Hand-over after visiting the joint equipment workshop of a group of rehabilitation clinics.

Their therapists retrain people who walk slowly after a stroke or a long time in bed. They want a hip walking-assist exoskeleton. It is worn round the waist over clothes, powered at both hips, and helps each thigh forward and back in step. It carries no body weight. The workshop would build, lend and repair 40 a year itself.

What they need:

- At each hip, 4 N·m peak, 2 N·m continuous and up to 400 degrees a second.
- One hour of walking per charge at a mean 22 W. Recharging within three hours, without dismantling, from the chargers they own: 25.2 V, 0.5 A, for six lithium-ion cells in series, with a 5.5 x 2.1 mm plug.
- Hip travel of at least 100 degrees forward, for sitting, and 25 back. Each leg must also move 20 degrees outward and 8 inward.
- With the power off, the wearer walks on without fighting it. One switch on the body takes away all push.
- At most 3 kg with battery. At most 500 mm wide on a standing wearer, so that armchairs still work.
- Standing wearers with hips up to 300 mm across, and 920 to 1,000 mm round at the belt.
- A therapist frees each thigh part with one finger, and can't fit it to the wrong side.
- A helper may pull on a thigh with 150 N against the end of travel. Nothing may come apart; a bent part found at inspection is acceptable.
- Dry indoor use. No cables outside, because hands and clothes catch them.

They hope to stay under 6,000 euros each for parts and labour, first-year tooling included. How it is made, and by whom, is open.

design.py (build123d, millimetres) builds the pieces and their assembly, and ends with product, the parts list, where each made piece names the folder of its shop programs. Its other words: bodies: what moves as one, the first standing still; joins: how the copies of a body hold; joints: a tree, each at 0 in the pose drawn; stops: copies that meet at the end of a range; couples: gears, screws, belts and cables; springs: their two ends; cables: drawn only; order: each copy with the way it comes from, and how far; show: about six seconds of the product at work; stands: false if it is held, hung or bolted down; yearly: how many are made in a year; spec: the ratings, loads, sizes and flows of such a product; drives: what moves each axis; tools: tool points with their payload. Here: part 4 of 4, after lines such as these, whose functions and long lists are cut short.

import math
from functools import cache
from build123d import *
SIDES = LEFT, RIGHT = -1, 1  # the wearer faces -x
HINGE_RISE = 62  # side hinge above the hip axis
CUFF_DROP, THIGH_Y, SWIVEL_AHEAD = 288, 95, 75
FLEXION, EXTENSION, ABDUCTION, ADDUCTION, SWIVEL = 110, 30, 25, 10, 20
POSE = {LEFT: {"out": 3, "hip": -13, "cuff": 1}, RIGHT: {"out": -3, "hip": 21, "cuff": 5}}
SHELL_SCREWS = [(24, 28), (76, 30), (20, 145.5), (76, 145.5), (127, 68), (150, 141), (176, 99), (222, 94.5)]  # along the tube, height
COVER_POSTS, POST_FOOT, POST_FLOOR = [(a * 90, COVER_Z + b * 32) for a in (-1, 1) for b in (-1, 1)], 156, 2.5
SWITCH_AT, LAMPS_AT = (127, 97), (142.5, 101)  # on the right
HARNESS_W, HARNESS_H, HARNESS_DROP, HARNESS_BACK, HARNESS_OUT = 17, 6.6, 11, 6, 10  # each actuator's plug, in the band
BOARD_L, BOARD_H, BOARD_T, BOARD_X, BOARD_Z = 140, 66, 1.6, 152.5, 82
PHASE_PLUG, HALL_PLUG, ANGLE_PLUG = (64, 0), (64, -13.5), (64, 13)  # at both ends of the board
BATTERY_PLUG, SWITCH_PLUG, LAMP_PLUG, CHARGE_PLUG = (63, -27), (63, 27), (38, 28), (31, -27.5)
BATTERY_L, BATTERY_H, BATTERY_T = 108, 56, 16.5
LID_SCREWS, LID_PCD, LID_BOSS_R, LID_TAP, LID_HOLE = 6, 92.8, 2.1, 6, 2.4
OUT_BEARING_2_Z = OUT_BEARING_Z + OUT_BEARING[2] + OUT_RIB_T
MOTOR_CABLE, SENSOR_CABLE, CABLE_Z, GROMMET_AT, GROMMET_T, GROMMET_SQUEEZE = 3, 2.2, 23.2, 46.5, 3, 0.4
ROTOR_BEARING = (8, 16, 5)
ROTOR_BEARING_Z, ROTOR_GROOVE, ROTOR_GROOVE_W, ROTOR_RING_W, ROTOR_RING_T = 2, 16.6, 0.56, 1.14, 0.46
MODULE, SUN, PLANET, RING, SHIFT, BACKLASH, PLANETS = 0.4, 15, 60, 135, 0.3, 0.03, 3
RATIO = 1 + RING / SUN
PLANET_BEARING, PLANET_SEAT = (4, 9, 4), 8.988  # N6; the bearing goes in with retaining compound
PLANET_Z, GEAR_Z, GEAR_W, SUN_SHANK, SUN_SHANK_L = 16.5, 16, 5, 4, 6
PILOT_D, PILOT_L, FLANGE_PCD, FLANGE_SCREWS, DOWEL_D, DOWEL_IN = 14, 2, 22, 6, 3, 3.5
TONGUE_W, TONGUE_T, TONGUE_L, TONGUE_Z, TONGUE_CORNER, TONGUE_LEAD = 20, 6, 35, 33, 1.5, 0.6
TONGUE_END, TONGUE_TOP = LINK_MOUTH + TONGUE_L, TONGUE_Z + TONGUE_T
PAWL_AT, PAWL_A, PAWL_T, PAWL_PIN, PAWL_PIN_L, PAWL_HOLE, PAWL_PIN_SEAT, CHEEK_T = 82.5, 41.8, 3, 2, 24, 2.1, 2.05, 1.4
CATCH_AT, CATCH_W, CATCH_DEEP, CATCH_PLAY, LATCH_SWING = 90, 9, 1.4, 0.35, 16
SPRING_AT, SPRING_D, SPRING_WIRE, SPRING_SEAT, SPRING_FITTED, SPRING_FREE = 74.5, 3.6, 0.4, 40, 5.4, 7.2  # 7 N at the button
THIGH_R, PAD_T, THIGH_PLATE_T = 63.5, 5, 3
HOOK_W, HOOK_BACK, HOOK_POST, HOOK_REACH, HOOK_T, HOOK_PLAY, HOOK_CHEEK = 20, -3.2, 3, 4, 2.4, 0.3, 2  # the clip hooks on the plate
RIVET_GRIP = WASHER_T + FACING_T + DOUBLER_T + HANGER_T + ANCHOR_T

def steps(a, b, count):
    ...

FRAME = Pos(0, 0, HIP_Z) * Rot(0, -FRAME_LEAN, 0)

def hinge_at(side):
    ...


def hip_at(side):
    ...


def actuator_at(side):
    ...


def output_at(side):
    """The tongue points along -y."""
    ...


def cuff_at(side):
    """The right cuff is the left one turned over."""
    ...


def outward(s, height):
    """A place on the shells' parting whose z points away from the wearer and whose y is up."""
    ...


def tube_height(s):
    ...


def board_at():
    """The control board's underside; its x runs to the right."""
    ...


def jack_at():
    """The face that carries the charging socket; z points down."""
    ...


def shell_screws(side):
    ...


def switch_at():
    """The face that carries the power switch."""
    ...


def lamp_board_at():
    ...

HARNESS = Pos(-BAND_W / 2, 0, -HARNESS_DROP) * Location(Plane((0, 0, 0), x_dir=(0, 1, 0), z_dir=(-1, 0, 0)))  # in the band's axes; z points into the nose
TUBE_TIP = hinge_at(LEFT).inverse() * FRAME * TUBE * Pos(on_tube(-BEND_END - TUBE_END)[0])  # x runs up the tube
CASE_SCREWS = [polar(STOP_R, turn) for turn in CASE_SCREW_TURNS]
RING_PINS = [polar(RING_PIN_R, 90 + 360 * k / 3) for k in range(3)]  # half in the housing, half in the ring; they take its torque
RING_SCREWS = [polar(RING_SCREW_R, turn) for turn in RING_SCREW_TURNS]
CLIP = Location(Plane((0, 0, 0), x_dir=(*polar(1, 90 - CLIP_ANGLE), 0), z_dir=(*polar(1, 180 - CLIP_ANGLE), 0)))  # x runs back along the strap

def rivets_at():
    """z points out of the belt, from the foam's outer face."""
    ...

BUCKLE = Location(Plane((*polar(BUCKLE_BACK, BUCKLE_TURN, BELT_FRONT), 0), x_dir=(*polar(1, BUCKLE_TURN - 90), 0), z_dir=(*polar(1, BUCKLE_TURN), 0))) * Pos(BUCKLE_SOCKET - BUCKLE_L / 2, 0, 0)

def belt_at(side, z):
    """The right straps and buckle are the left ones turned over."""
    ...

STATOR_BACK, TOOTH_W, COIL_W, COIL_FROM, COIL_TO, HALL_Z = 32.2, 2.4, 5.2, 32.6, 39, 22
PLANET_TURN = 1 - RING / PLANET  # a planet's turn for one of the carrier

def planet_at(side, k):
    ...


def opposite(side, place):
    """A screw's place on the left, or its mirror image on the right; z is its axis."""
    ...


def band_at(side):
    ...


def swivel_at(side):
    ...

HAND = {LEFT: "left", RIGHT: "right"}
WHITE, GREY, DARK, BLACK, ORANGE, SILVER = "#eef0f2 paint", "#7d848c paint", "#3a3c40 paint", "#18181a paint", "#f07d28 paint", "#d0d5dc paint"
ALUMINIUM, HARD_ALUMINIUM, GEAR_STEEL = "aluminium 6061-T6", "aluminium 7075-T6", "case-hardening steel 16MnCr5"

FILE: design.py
MADE = [  # material, finish, pieces
    ("PA12", WHITE, ["Back shell", "Left liner", "Right liner", "Left shell", "Right shell", "Left nose", "Right nose", "Left nose liner", "Right nose liner",
                     "Hinge cap", "Actuator cover", "Output cover"]),
    ("PA12", GREY, ["Left grip", "Right grip"]),
    ("PA12", "#aab2bd paint", ["Rear cover"]),
    ("PA12", DARK, ["Hip guard"]),
    ("PA12", ORANGE, ["Band", "Release button"]),
    ("PA12", BLACK, ["Left link", "Right link", "Thigh plate", "Strap clip", "Left anchor", "Right anchor", "Latch bezel"]),
    ("PA12", "white plastic", ["Battery tray", "Dome hub"]),
    ("ABS", "black plastic", ["Back plate"]),
    ("aluminium 3003-H14", SILVER, ["Dome"]),
    (ALUMINIUM, "aluminium", ["Frame tube", "Clevis", "Housing", "End plate", "Bearing spacer", "Hanger sleeve", "Socket rail"]),
    ("aluminium 5052-H32", "aluminium", ["Belt clamp"]),
    ("stainless spring steel 301", BLACK, ["Left hanger", "Right hanger"]),
    (HARD_ALUMINIUM, "aluminium", ["Rotor cup", "Carrier", "Output arm"]),
    (GEAR_STEEL, "steel", ["Sun pinion", "Planet"]),
    ("alloy steel 42CrMo4", "steel", ["Ring gear", "Rotor shaft", "Planet pin"]),
    ("alloy steel 42CrMo4", "blackened steel", ["Hinge pin", "Stop post"]),
    ("stainless steel 304", "stainless steel", ["Pawl", "Latch spring", "Hanger bar"]),
    ("rubber NBR", "black rubber", ["End buffer", "Grommet"]),
    ("foam", "#202124 fabric", ["Back pad", "Left belt pad", "Right belt pad", "Thigh pad", "Battery pad"]),
    ("fabric", "#3c3e43 fabric", ["Left belt facing", "Right belt facing", "Back facing"]),
    ("fabric", "#26272b fabric", ["Thigh strap", "Side strap", "Side loop", "Front strap", "Buckle loop", "Left belt doubler", "Right belt doubler"]),
    ("FR4", "green", ["Control board", "Angle board", "Lamp board"]),
]
STANDARD = {
    "TAPPING 2.2x6.5": ["Lamp screw"], "TAPPING 2.2x9.5": ["Shell screw"], "TAPPING 2.2x16": ["Nose screw"],
    "TAPPING 2.9x9.5": ["Tray screw", "Rear cover screw"], "TAPPING 2.9x13": ["Back screw"],
    "JACK 5.5x2.1": ["Charging socket"], "ISO4035 M8x1": ["Socket nut"],
    "ISO7045 M2x4": ["Angle board screw"], "ISO7045 M2x6": ["End plate screw"],
    "ISO7380 M3x4": ["Leaf screw"], "ISO7380 M3x8": ["Flange screw"], "ISO7380 M3x12": ["Clevis screw"], "ISO7380 M3x20": ["Hanger screw"],
    "ISO2338 3x6": ["Carrier dowel"], "ISO2338 2x6": ["Ring pin", "Link key"], "ISO2338 2.5x12": ["Guide dowel"], "ISO2338 2x24": ["Pawl pin"], "ISO7089 M3": ["Rivet washer"],
    "DIN6799 5": ["Hinge clip"], f"RIVET 3x{RIVET_GRIP:g}": ["Anchor rivet"], "SWITCH rocker": ["Power switch"],
    "BEARING 688": ["Rotor bearing inner ring", "Rotor bearing outer ring"],
}
STATOR_KIT = "frameless brushless motor stator 80 x 6, 36 slots, 22.2 V, 0.45 N m at 2.3 A, with Hall sensors and thermistor"
THIN_BEARING, SIDE_RELEASE = "thin section bearing 30 x 42 x 7, radial, shielded, 2.9 kN", "webbing buckle 30 mm with a domed face, opened at its sides, acetal, black"
SMALL_BEARING = "ball bearing 684ZZ 4 x 9 x 4, radial clearance MC6"  # both rings are pressed, which takes up some of the clearance
FLANGED_SCREWS = ["Cover screw", "Output cover screw"]
UNITS = {  # name as sold, material, finish, grams
    "Stator": (STATOR_KIT, "electrical steel", "blackened steel", 58),
    "Windings": (STATOR_KIT, "copper", "copper", 50),
    "Hall board": (STATOR_KIT, "FR4", "green plastic", 1.5),
    "Magnet ring": ("frameless brushless motor outer rotor 87 x 6, 42 neodymium poles", "steel", "steel", 52),
    "Output bearing outer ring": (THIN_BEARING, "bearing steel", "ground steel", 12.0),
    "Output bearing inner ring": (THIN_BEARING, "bearing steel", "ground steel", 10.2),
    "Output bearing balls": (THIN_BEARING, "steel balls in a brass cage", "brass", 2.8),
    "Planet bearing outer ring": (SMALL_BEARING, "bearing steel", "ground steel", 0.7),
    "Planet bearing inner ring": (SMALL_BEARING, "bearing steel", "ground steel", 0.3),
    "Rotor snap ring": ("spiral retaining ring for bore 16 x 0.46, without lugs, groove 16.6", "spring steel", "blackened steel", 0.2),
    "Angle magnet": ("ring magnet 52 x 44 x 1.6, magnetised across, neodymium", "neodymium", "nickel", 7.2),
    "Harness socket": ("panel connector socket 2 x 7, pitch 2 mm, 3 A, keyed, snap-in", "pa66", "white plastic", 1.4),
    "Harness plug": ("cable connector plug 2 x 7, pitch 2 mm, 3 A, keyed, with latch", "pa66", "white plastic", 1.2),
    "Hinge bush": ("flanged plain bush 6 x 8 x 6, flange 12, plastic", "filled pa6 with solid lubricant", "dark grey plastic", 0.28),
    "Swivel pin": ("slotted spring pin ISO 13337 3 x 16, light duty, 3.5 kN", "spring steel", "blackened steel", 0.3),
    **dict.fromkeys(FLANGED_SCREWS, ("flanged button head screw ISO 7380-2 M3 x 6", "steel 10.9", "blackened steel", 0.6)),
    "Slider": ("ladder-lock slider for 25 mm webbing, steel", "steel", "blackened steel", 6),
    "Battery": ("lithium-ion battery pack 6S 22.2 V 1.25 Ah, 6 A, with protection board and thermistor", "plastic", "#2b2f3a plastic", 213),
    "Buckle socket": (SIDE_RELEASE, "pom", "black plastic", 4.2),
    "Buckle plug": (SIDE_RELEASE, "pom", "black plastic", 3.8),
}
PIECES = {name: {"folder": name.lower().replace(" ", "_"), "material": material, "finish": finish} for material, finish, names in MADE for name in names}
PIECES |= {name: {"bought": size} for size, names in STANDARD.items() for name in names}
PIECES |= {name: dict(zip(("bought", "material", "finish", "grams"), unit)) for name, unit in UNITS.items()}
for name in ("Rotor snap ring", "Swivel pin"):
    PIECES[name]["flexible"] = True
for name in FLANGED_SCREWS:
    PIECES[name]["threads"] = [{"male": True, "d": 3, "pitch": 0.5, "from": [0, 0, 0], "to": [0, 0, -6]}]

PER_SIDE = {
    "Shell screw": len(SHELL_SCREWS), "End plate screw": LID_SCREWS, "Flange screw": FLANGE_SCREWS, "Ring pin": len(RING_PINS),
    "Cover screw": len(CASE_SCREWS), "Output cover screw": len(RING_SCREWS),
    **dict.fromkeys(["Planet", "Planet pin", "Planet bearing inner ring", "Planet bearing outer ring"], PLANETS),
    **dict.fromkeys(["Nose screw", "Hinge bush", "Angle board screw", "Stop post", "End buffer", "Anchor rivet", "Rivet washer",
                     "Guide dowel", "Socket rail", "Hanger sleeve", "Hanger screw", "Leaf screw",
                     "Output bearing outer ring", "Output bearing balls", "Output bearing inner ring", "Rotor bearing outer ring", "Rotor bearing inner ring"], 2),
}


def of(side, *names):
    """That side's copies of the pieces; a name in small letters is a handed piece."""
    copies = []
    for name in names:
        count = PER_SIDE.get(name, 1)
        copies += [f"{HAND[side].title()} {name}-1"] if name.islower() else [f"{name}-{k + 1 + count * (side == RIGHT)}" for k in range(count)]
    return copies


def numbered(name, count):
    return [f"{name}-{k + 1}" for k in range(count)]


def point(place, *at):
    return [round(v, 3) for v in (place * Pos(*at)).position]


def way(place, *direction):
    return [round(v, 6) for v in ((place * Pos(*direction)).position - place.position).normalized()]


def bodies(s):
    hand = HAND[s]
    return {
        f"{hand} actuator": of(s, "Housing", "Hinge bush", "Stator", "Windings", "Hall board", "Ring gear", "Ring pin", "Grommet", "Output bearing outer ring",
                               "Output bearing balls",  # they roll round at half the output's speed
                               "Angle board", "Angle board screw", "Actuator cover", "Cover screw", "Stop post",
                               "End plate", "End plate screw", "Guide dowel", "Hip guard", "Rotor bearing outer ring", "Rotor snap ring"),
        f"{hand} rotor": of(s, "Rotor shaft", "Rotor cup", "Magnet ring", "Sun pinion", "Rotor bearing inner ring"),
        **{f"{hand} planet {k + 1}": list(pair) for k, pair in enumerate(zip(of(s, "Planet"), of(s, "Planet bearing outer ring")))},
        f"{hand} output": of(s, "Carrier", "Planet pin", "Planet bearing inner ring", "Angle magnet", "Output bearing inner ring", "Bearing spacer", "Carrier dowel",
                             "Output arm", "Link key", "End buffer", "Flange screw", "Output cover", "Output cover screw", "Dome hub", "Dome"),
        f"{hand} link": of(s, "link", "Socket rail", "Pawl pin", "Latch spring", "Latch bezel"),
        f"{hand} latch": of(s, "Pawl", "Release button"),
        f"{hand} cuff": of(s, "Thigh plate", "Swivel pin", "Strap clip", "Thigh pad", "Thigh strap"),
    }


def joins(s):
    pairs = {
        "press": [("Hinge bush", "Housing"), ("Rotor cup", "Rotor shaft"), ("Sun pinion", "Rotor shaft"), ("Planet pin", "Carrier"),
                  ("Planet bearing outer ring", "Planet"), ("Carrier dowel", "Carrier"), ("Stop post", "Housing"),
                  ("Guide dowel", "End plate"),
                  ("Swivel pin", "Thigh plate"),  # a slotted pin, 0.3 larger before it goes in
                  # These seats are k5 and J7, drawn at the nominal size
                  ("Output bearing outer ring", "Housing"), ("Output bearing inner ring", "Carrier"), ("Rotor bearing outer ring", "End plate"),
                  ("Rotor bearing inner ring", "Rotor shaft"), ("Planet bearing inner ring", "Planet pin")],
        "glue": [("Clevis", "Frame tube-1"), ("Stator", "Housing"), ("Ring gear", "Housing"), ("Ring pin", "Housing"), ("Grommet", "Housing"), ("Magnet ring", "Rotor cup"),
                 ("Angle magnet", "Carrier"), ("Dome", "Dome hub"), ("Hinge cap", "Hinge pin"), ("Release button", "Pawl"), ("Latch bezel", "link"), ("Socket rail", "link"),
                 ("Link key", "Output arm"), ("End buffer", "Output arm"), ("Thigh pad", "Thigh plate"),
                 ("Pawl pin", "link")],  # from both ends, once it is in
        "snap": [("Hip guard", "End plate"), ("Dome hub", "Output arm"), ("Hinge clip", "Hinge pin"), ("Rotor snap ring", "End plate"), ("Strap clip", "Thigh plate"),
                 ("Harness socket", "Band"), ("Harness plug", "Harness socket")],
        "sew": [("belt facing", "Back facing-1"), ("belt facing", "belt pad"), ("Side strap", "belt facing"), ("Side loop", "belt facing"),
                ("belt doubler", "belt facing"), ("Buckle loop", "belt facing"),
                ("Buckle loop", "Buckle socket")],  # the loop goes round the socket's bar and is sewn to itself
        "linked": [("Side loop", "Slider")],
        "tie": [("Slider", "Side strap"), ("Front strap-1", "Buckle plug"),  # ladder locks, set by the strap's tail
                ("Thigh strap", "Thigh plate"), ("Thigh strap", "Strap clip")],  # each end folds round its bar and holds by hook and loop
    }
    out = []
    for kind, listed in pairs.items():
        for pair in listed:
            first, second = ([name] if name.endswith("-1") else of(s, name) for name in pair)
            out += [[a, second[k % len(second)], kind] for k, a in enumerate(first)]
    return out

def joints(s):
    """The load that moves the side hinge and the cuff's swivel is the wearer's leg."""
    hand, pose, across = HAND[s], POSE[s], way(hip_at(s), 0, 1, 0)
    hinge = lambda name, on, moves, place, **more: {"name": f"{hand} {name}", "type": "hinge", "on": on, "moves": f"{hand} {moves}", "at": point(place, 0, 0, 0), "axis": across, **more}
    return [
        hinge("side hinge", "frame", "actuator", hinge_at(s), axis=[s, 0, 0], range=[-ADDUCTION - pose["out"], ABDUCTION - pose["out"]], holds_by="load"),
        hinge("hip", f"{hand} actuator", "output", actuator_at(s) * Pos(0, 0, OUT_BEARING_2_Z), range=[-EXTENSION - pose["hip"], FLEXION - pose["hip"]]),
        hinge("motor", f"{hand} actuator", "rotor", actuator_at(s) * Pos(0, 0, ROTOR_BEARING_Z + ROTOR_BEARING[2])),
        *[hinge(f"planet {k + 1}", f"{hand} output", f"planet {k + 1}", planet_at(s, k) * Pos(0, 0, PLANET_Z + PLANET_BEARING[2] / 2)) for k in range(PLANETS)],
        {"name": f"{hand} coupling", "type": "slide", "on": f"{hand} output", "moves": f"{hand} link", "at": point(output_at(s), 0, -TONGUE_END, TONGUE_Z + TONGUE_T / 2),
         "axis": way(output_at(s), 0, -1, 0), "range": [0, TONGUE_L + 5], "comes_out": True, "after": {f"{hand} latch": LATCH_SWING}, "holds_by": "hand"},  # the pawl keeps it home; once released, it is in the hand
        hinge("latch", f"{hand} link", "latch", output_at(s) * Pos(0, -PAWL_AT, PAWL_A), axis=way(output_at(s), -1, 0, 0), range=[0, LATCH_SWING]),
        hinge("cuff swivel", f"{hand} link", "cuff", swivel_at(s), range=[-SWIVEL - pose["cuff"], SWIVEL - pose["cuff"]], holds_by="load", posed=True),
    ]


def stops(s):
    hand, pose = HAND[s], POSE[s]
    ends = [("side hinge", at - pose["out"], of(s, "Housing", "Clevis")) for at in (-ADDUCTION, ABDUCTION)]
    ends += [("hip", at - pose["hip"], [buffer, post]) for at, buffer, post in zip((-EXTENSION, FLEXION), of(s, "End buffer"), of(s, "Stop post"))]
    ends += [("cuff swivel", at - pose["cuff"], of(s, "Thigh plate", "link")) for at in (-SWIVEL, SWIVEL)]
    ends += [("coupling", 0, of(s, "link", "Output arm")), ("latch", 0, of(s, "Pawl", "Output arm")), ("latch", LATCH_SWING, of(s, "Release button", "link"))]
    return [{"joint": f"{hand} {joint}", "at": at, "between": between} for joint, at, between in ends]


def couples(s):
    hand, planets = HAND[s], of(s, "Planet")
    return [{"follows": f"{hand} motor", "drive": f"{hand} hip", "ratio": RATIO, "between": [*of(s, "Sun pinion"), planets[0]], "planet": True},
            *[{"follows": f"{hand} planet {k + 1}", "drive": f"{hand} hip", "ratio": PLANET_TURN - 1, "between": [planet, *of(s, "Ring gear")], "planet": True}
              for k, planet in enumerate(planets)]]


def put(copies, direction=None, travel=40, **more):
    return {"put": copies, **({"from": direction, "travel": travel} if direction else {}), **more}


def group(name, *steps):
    return {"group": name, "steps": list(steps)}


def actuator_steps(s):
    """The ring gear is slid over the free planets, and the output arm is rocked as the sun goes in.
    Gears are greased. Machine screws get a medium thread-locker."""
    hand, at = HAND[s], actuator_at(s)
    out, inner = way(at, 0, 0, 1), way(at, 0, 0, -1)
    planets = zip(of(s, "Planet"), of(s, "Planet bearing outer ring"), of(s, "Planet bearing inner ring"))
    small = [list(rings) for rings in zip(of(s, "Rotor bearing outer ring"), of(s, "Rotor bearing inner ring"))]
    large = [list(rings) for rings in zip(of(s, "Output bearing outer ring"), of(s, "Output bearing balls"), of(s, "Output bearing inner ring"))]
    return [
        *[group(f"{hand} planet {k + 1}", put([planet]), put(rings, out, 10)) for k, (planet, *rings) in enumerate(planets)],
        group(f"{hand} gear set", put(of(s, "Carrier")), put(of(s, "Angle magnet"), out), put(of(s, "Carrier dowel"), out),
              *[put([f"@{hand} planet {k + 1}"], inner, 10) for k in range(PLANETS)], put(of(s, "Planet pin"), inner, 15)),
        group(f"{hand} bell", put(of(s, "Rotor cup")), put(of(s, "Magnet ring"), out, 20)),
        group(f"{hand} arm", put(of(s, "Output arm")), put(of(s, "Link key"), inner, 10), put(of(s, "End buffer"), out, 15)),
        group(f"{hand} rotor", put(of(s, "End plate")), put(of(s, "Guide dowel"), out, 20), put(small[0], out, 20), put(small[1], out, 20), put(of(s, "Rotor snap ring"), out, 20),
              put(of(s, "Rotor shaft"), inner, 20), put([f"@{hand} bell"], out, 20), put(of(s, "Sun pinion"), out, 20)),
        group(f"{hand} dome", put(of(s, "Dome hub")), put(of(s, "Dome"), out)),
        group(f"{hand} actuator", put(of(s, "Housing")), *[put([bush], way(at, x, 0, 0), 10) for bush, x in zip(of(s, "Hinge bush"), (-1, 1))], put(of(s, "Stop post"), out),
              put(large[0], inner), put([f"@{hand} gear set"], inner, 50), put(of(s, "Bearing spacer"), out, 20), put(large[1], out, 20),
              put(of(s, "Ring pin"), out), put(of(s, "Ring gear"), inner),
              put(of(s, "Stator", "Windings", "Hall board"), inner), put(of(s, "Grommet"), out),
              put(of(s, "Angle board"), out), put(of(s, "Angle board screw"), out), put(of(s, "Actuator cover"), out), put(of(s, "Cover screw"), out),
              put([f"@{hand} arm"], out), put(of(s, "Flange screw"), out),
              put([f"@{hand} rotor"], inner), put(of(s, "End plate screw"), inner), put(of(s, "Hip guard"), inner),
              put(of(s, "Output cover"), out), put(of(s, "Output cover screw"), out), put([f"@{hand} dome"], out)),
    ]


def shell_steps(s):
    """The frame's harness is laid in the open liners, its sockets hanging out at the arms' ends.
    Then the shells close round the tube; their screws go in from the wearer's side."""
    screws = [put([copy], way(FRAME * at, 0, 0, -1), 25) for copy, at in zip(of(s, "Shell screw"), shell_screws(s))]
    return [put(["@switch side"] if s == RIGHT else of(s, "shell"), way(FRAME, 1, s * 0.8, 0), 80),
            put(of(s, "grip"), [0, s, 0], 60), *screws]


def hinge_steps(s):
    """Each actuator's leads end in one plug, inside the nose."""
    down_tube, outside, inside, down_band = way(hinge_at(s) * TUBE_TIP, -1, 0, 0), [0, s, 0], [0, -s, 0], way(band_at(s), -1, 0, 0)
    return [group(f"{HAND[s]} band", put(of(s, "Band")), put(of(s, "Harness socket"), way(band_at(s), 1, 0, 0), 20)),
            put([f"@{HAND[s]} band"], down_tube, 50), put(of(s, "Clevis"), down_tube), put(of(s, "Clevis screw"), way(hinge_at(s) * TUBE_TIP, 0, 0, 1), 20),
            put([f"@{HAND[s]} actuator"], way(hip_at(s), 0, 0, -1)), put(of(s, "Hinge pin"), [1, 0, 0], 50), put(of(s, "Hinge clip"), inside, 30),
            put(of(s, "Harness plug"), path=[[7 * v for v in down_band], [0, 30 * s, 0]]),
            put(of(s, "nose"), outside), put(of(s, "nose liner"), inside), put(of(s, "Nose screw"), inside), put(of(s, "Hinge cap"), [1, 0, 0], 15),
            put(of(s, "Hanger sleeve"), inside, 20), put(of(s, "Hanger bar"), inside), put(of(s, "Hanger screw"), inside, 25),
            put(of(s, "hanger"), inside), put(of(s, "Leaf screw"), inside, 15)]


def belt_steps(s):
    """The buckle's loop is sewn on with the anchor hanging loose on it."""
    out = way(FRAME * opposite(s, rivets_at()[0]), 0, 0, 1)
    return [put(of(s, "belt facing"), AHEAD), put(of(s, "belt pad"), way(FRAME, 0.1, -s, 0)), put(of(s, "belt doubler"), out), put(of(s, "anchor"), out),
            put(of(s, "Buckle socket", "Buckle plug"), way(belt_at(s, 0) * BUCKLE, 0, 0, 1)), put(of(s, "Slider"), [0, s, 0]),
            *[put(of(s, name), in_place="threaded") for name in ("Buckle loop", "Side loop", "Side strap")]]


def rivet_steps(s):
    """The hanger has slid in under the anchor; two rivets join them to doubler and facing."""
    return [put([copy], way(FRAME * opposite(s, at), 0, 0, out), 20) for name, out in (("Rivet washer", -1), ("Anchor rivet", 1)) for copy, at in zip(of(s, name), rivets_at())]


def thigh_steps(s):
    hand, at, clip = HAND[s], output_at(s), cuff_at(s) * CLIP
    out = way(at, 0, 0, 1)
    return [
        group(f"{hand} cuff", put(of(s, "Thigh plate")), put(of(s, "Strap clip"), path=[[(HOOK_REACH + 0.2) * v for v in way(clip, -1, 0, 0)], [15 * v for v in way(clip, 0, 0, 1)]]),
              put(of(s, "Thigh pad"), way(cuff_at(s), 1, 0, 0)), put(of(s, "Thigh strap"), in_place="threaded")),
        group(f"{hand} latch", put(of(s, "Pawl")), put(of(s, "Release button"), out, 15)),
        group(f"{hand} thigh frame", put(of(s, "link")), put(of(s, "Socket rail"), way(at, 0, 1, 0)),
              put([f"@{hand} cuff"], way(cuff_at(s), 1, 0, 0)), put(of(s, "Swivel pin"), way(hip_at(s), 0, s, 0), 20)),
        put([f"@{hand} thigh frame"], way(at, 0, -1, 0), 45), put(of(s, "Latch spring"), out, 15), put([f"@{hand} latch"], out, 15),
        put(of(s, "Pawl pin"), way(at, 1, 0, 0)), put(of(s, "Latch bezel"), out, 15),
    ]


def both(function):
    return function(LEFT) + function(RIGHT)


BEHIND, AHEAD, ABOVE, BELOW = way(FRAME, 1, 0, 0), way(FRAME, -1, 0, 0), way(FRAME, 0, 0, 1), way(FRAME, 0, 0, -1)
ORDER = [
    *both(actuator_steps),
    group("switch side", put(["Right shell-1"]), put(["Power switch-1"], way(FRAME * switch_at(), 0, 0, 1)),
          put(["Charging socket-1"], BELOW), put(["Socket nut-1"], ABOVE, 12),
          put(["Lamp board-1"], way(FRAME * lamp_board_at(), 0, 0, -1)), put(numbered("Lamp screw", 2), way(FRAME * lamp_board_at(), 0, 0, -1))),
    put(["Frame tube-1"]), *[put(of(s, "liner"), way(FRAME, -1, -s * 1.2, 0), 60) for s in SIDES], put(["Back shell-1"], AHEAD, 200),
    *both(shell_steps), *both(hinge_steps),
    put(["Control board-1"], BEHIND), put(["Battery tray-1"], BEHIND), put(numbered("Tray screw", 4), BEHIND), put(["Battery-1"], BEHIND), put(["Battery pad-1"], BEHIND),
    put(["Rear cover-1"], BEHIND), put(numbered("Rear cover screw", len(COVER_POSTS)), AHEAD),
    group("belt", put(["Back pad-1"]), put(["Back facing-1"], AHEAD), *both(belt_steps), put(["Back plate-1"], BEHIND)),
    put(["@belt"], ABOVE, 200), put(["Belt clamp-1"], AHEAD), put(numbered("Back screw", 4), AHEAD),
    *both(rivet_steps), put(["Front strap-1"], in_place="threaded"),
    *both(thigh_steps),
]


def in_frame(s, run, out, height):
    """A point inside the shells: along the tube, out from their parting, height."""
    return ["frame", point(FRAME * outward(s * run, height), 0, 0, out)]


def on_board(x, y, above=5):
    return ["frame", point(FRAME * board_at(), x, y, BOARD_T + above)]


def hip_cables(s, d, lane, plug, end):
    """One from its plug on the board, under the tube to the socket in the band; one from the plug there, round the hinge pin and down the neck."""
    body, at = f"{HAND[s]} actuator", actuator_at(s)
    arm = [in_frame(s, run, -lane - 2, tube_height(run) - under) for run, under in ((104, 34), (132, 18), (160, 15.5), (190, 13), (212, 10.6), (225, 10.4), (235, 13), (241, 13))]
    socket, lead = ([["frame", point(band_at(s) * HARNESS, -s * lane * 1.3, 0, z)] for z in zs] for zs in ((-HARNESS_BACK - 5, -HARNESS_BACK), (HARNESS_OUT, HARNESS_OUT + 2)))
    nose = [["frame", point(hinge_at(s), x + lane, s * 7.5, z)] for x, z in ((7, 19), (2, 9))]
    packed = -s * math.copysign(MOTOR_CABLE + d, lane) / 2 if lane else 0
    neck = [[body, point(at, packed, y, CABLE_Z)] for y in (HINGE_RISE - 2, GROMMET_AT + GROMMET_T + 2, GROMMET_AT - 0.5)]
    ways = [on_board(s * plug[0], plug[1]), *arm, *socket], [*lead, *nose, *neck, *([body, point(at, *p)] for p in end)]
    return [{"d": d, "finish": "black rubber", "through": through} for through in ways]


# Supply: battery 22.2 V (25.2 V full), 3 A peak and 1 A mean > J1 > 4 A fuse > J2, power switch > VM rail with a surge clamp.
# Charging: a 25.2 V, 0.5 A charger in the charging socket > J11 > cut-off transistor > diode > 1.5 A fuse > battery, whose own board balances and protects it.
# Comparators keep that transistor on only from 0 to 45 C at the pack's thermistor and under 25.8 V; the charger feeds them, with the power switch on or off.
# The controller sees the charger, and gives no assist while it is in.
# The power switch is the stop: it opens VM, and the phases fall open.
# Both bridges sleep until the assist key sets a latch. After 30 ms without a kick the watchdog resets the controller and clears that latch,
# and the bridges stay off until the key is pressed again. The key also ends the assist; its strength for each leg is set by radio.
# 5 V, 0.5 A: step-down converter from VM or the charger, through a diode each; feeds the Hall sensors and the 3.3 V regulator.
# 3.3 V, 0.25 A: microcontroller, watchdog, latch, radio, comparators, current amplifiers, angle sensors and lamps.
# Each motor, 2.3 A peak in a phase: a three-phase bridge of 2.5 A with two shunts > J3 (left), J6 (right) > 3 x 0.35 mm2 cable, 3 mm.
# Each motor's Hall sensors and thermistor: 6-core cable, 2.2 mm > J4, J7 > timer and analogue inputs.
# Each hip's two angle sensors, sine and cosine: shielded 4-core cable, 2.2 mm > J5, J8 > analogue inputs.
# These three cables part at a 14-way plug in each band. Lamps and assist key: five wires > J9. No brakes, no fans.
TO_ANGLE_BOARD = [(3, 43, 24.6), (4.6, 40.6, 26.8), (8, 39.2, 28), (12.5, 38.6, 28.2), (18, 36.2, 28.4), (25, 30.5, 29.2), (30.5, 24, 29.7), (34.6, 16, 29.7), (34.6, 9, 29.7), (33.5, 5, 29.7)]
CABLES = [
    *[cable for s in SIDES for cable in (*hip_cables(s, MOTOR_CABLE, 0, PHASE_PLUG, [(0, 39.5, HALL_Z + 2.2)]),
                                         *hip_cables(s, SENSOR_CABLE, s * 3, HALL_PLUG, [(-3, 39.5, HALL_Z + 1.8)]),
                                         *hip_cables(s, SENSOR_CABLE, -s * 3, ANGLE_PLUG, TO_ANGLE_BOARD))],
    *[{"d": 1.6, "finish": colour, "through": [on_board(BATTERY_L / 2, -16 + k, 16), on_board(61 + k, -18 + k, 19), on_board(BATTERY_PLUG[0] + k, BATTERY_PLUG[1], 16), on_board(BATTERY_PLUG[0] + k, BATTERY_PLUG[1])]}
      for k, colour in ((-2, "red rubber"), (0, "white rubber"), (2, "black rubber"))],
    *[{"d": 1.2, "finish": colour, "through": [["frame", point(FRAME * jack_at(), 0, -k, -13)], ["frame", point(FRAME * jack_at(), -1, 1 - k, -18)],
                                               on_board(CHARGE_PLUG[0] + k, -38, 2.5), on_board(CHARGE_PLUG[0] + k, CHARGE_PLUG[1] - 3, 2.5)]} for k, colour in ((-1, "red rubber"), (1, "black rubber"))],
    *[{"d": 1.6, "finish": "red rubber", "through": [on_board(SWITCH_PLUG[0] + k / 2, SWITCH_PLUG[1]), on_board(SWITCH_PLUG[0] + 6 + k / 2, SWITCH_PLUG[1] + k / 2, 13), on_board(84, 22 + k, 8),
                                                    in_frame(RIGHT, 108, -3, SWITCH_AT[1] + k), ["frame", point(FRAME * switch_at(), k, 0, -16)]]} for k in (-3.5, 3.5)],
    *[{"d": 0.8, "finish": "grey rubber", "through": [on_board(LAMP_PLUG[0] + k, LAMP_PLUG[1], 3), on_board(46, 31, 5 + k), on_board(56, 32.5, 5 + k), on_board(70, 32.5, 4 + k), in_frame(RIGHT, 88, k - 2, 109.5),
                                                     in_frame(RIGHT, 128, k - 3, 110), in_frame(RIGHT, 139, k - 4, 106), ["frame", point(FRAME * lamp_board_at(), 0.5, k, -3)]]} for k in steps(-2, 2, 4)],
]

RATED_TORQUE, PEAK_TORQUE = 2, 4  # N m at the hip; the motor's 0.45 through 10:1 at 95% gives 4.3
STRIDE = (25, -14)  # the thighs' angles at heel strike


def stride(left, right, seconds=0.7, **more):
    move = {f"{HAND[s]} hip": angle - POSE[s]["hip"] for s, angle in zip(SIDES, (left, right))}
    return {"move": move | {name.replace("_", " "): value for name, value in more.items()}, "seconds": seconds}


product = {
    "name": "Hip walking-assist exoskeleton",
    "yearly": 40,
    "pieces": PIECES,
    "bodies": {"frame": ["Back shell-1"], **bodies(LEFT), **bodies(RIGHT)},
    "joins": [*both(joins), ["Power switch-1", "Right shell-1", "snap"], ["Battery pad-1", "Battery-1", "glue"], ["Back pad-1", "Back plate-1", "glue"], ["Back facing-1", "Back pad-1", "sew"]],
    "joints": both(joints),
    "stops": both(stops),
    "couples": both(couples),
    "springs": [{"copy": of(s, "Latch spring")[0], "from": [f"{HAND[s]} link", point(output_at(s), 0, -SPRING_AT, SPRING_SEAT)],
                 "to": [f"{HAND[s]} latch", point(output_at(s), 0, -SPRING_AT, SPRING_SEAT + SPRING_FITTED)]} for s in SIDES],
    "drives": [{"joint": f"{HAND[s]} hip", "by": of(s, "Stator", "Magnet ring"), "rated": RATED_TORQUE, "peak": PEAK_TORQUE, "speed": 400, "brake": False} for s in SIDES],
    "tools": [{"on": of(s, "Thigh pad")[0], "at": point(cuff_at(s), PAD_T - THIGH_R, 0, 0), "payload_kg": 0} for s in SIDES],  # it carries nothing: it pushes each thigh with up to 14 N
    "cables": CABLES,
    "order": ORDER,
    "show": [
        stride(*STRIDE), stride(*STRIDE[::-1]), stride(*STRIDE), stride(*STRIDE[::-1]),
        stride(75, -5, 0.9, left_cuff_swivel=-12), stride(-5, 75, 1.0, left_cuff_swivel=0, right_cuff_swivel=-12),
        stride(0, 0, 0.8, left_side_hinge=15, right_side_hinge=20, right_cuff_swivel=0),
        stride(POSE[LEFT]["hip"], POSE[RIGHT]["hip"], left_side_hinge=0, right_side_hinge=0),
    ],
    "stands": False,  # it is worn
    "spec": {"grams": 2450, "volts": 22.2, "watts": 22, "run_hours": 1,
             "loads": [*({"joint": f"{HAND[s]} hip", "newton_metres": PEAK_TORQUE} for s in SIDES),
                       *({"on": of(s, "Thigh plate")[0], "newtons": round(1000 * PEAK_TORQUE / CUFF_DROP), "way": way(cuff_at(s), -1, 0, 0), "at": point(cuff_at(s), -THIGH_R, 0, 0)} for s in SIDES)]},
}
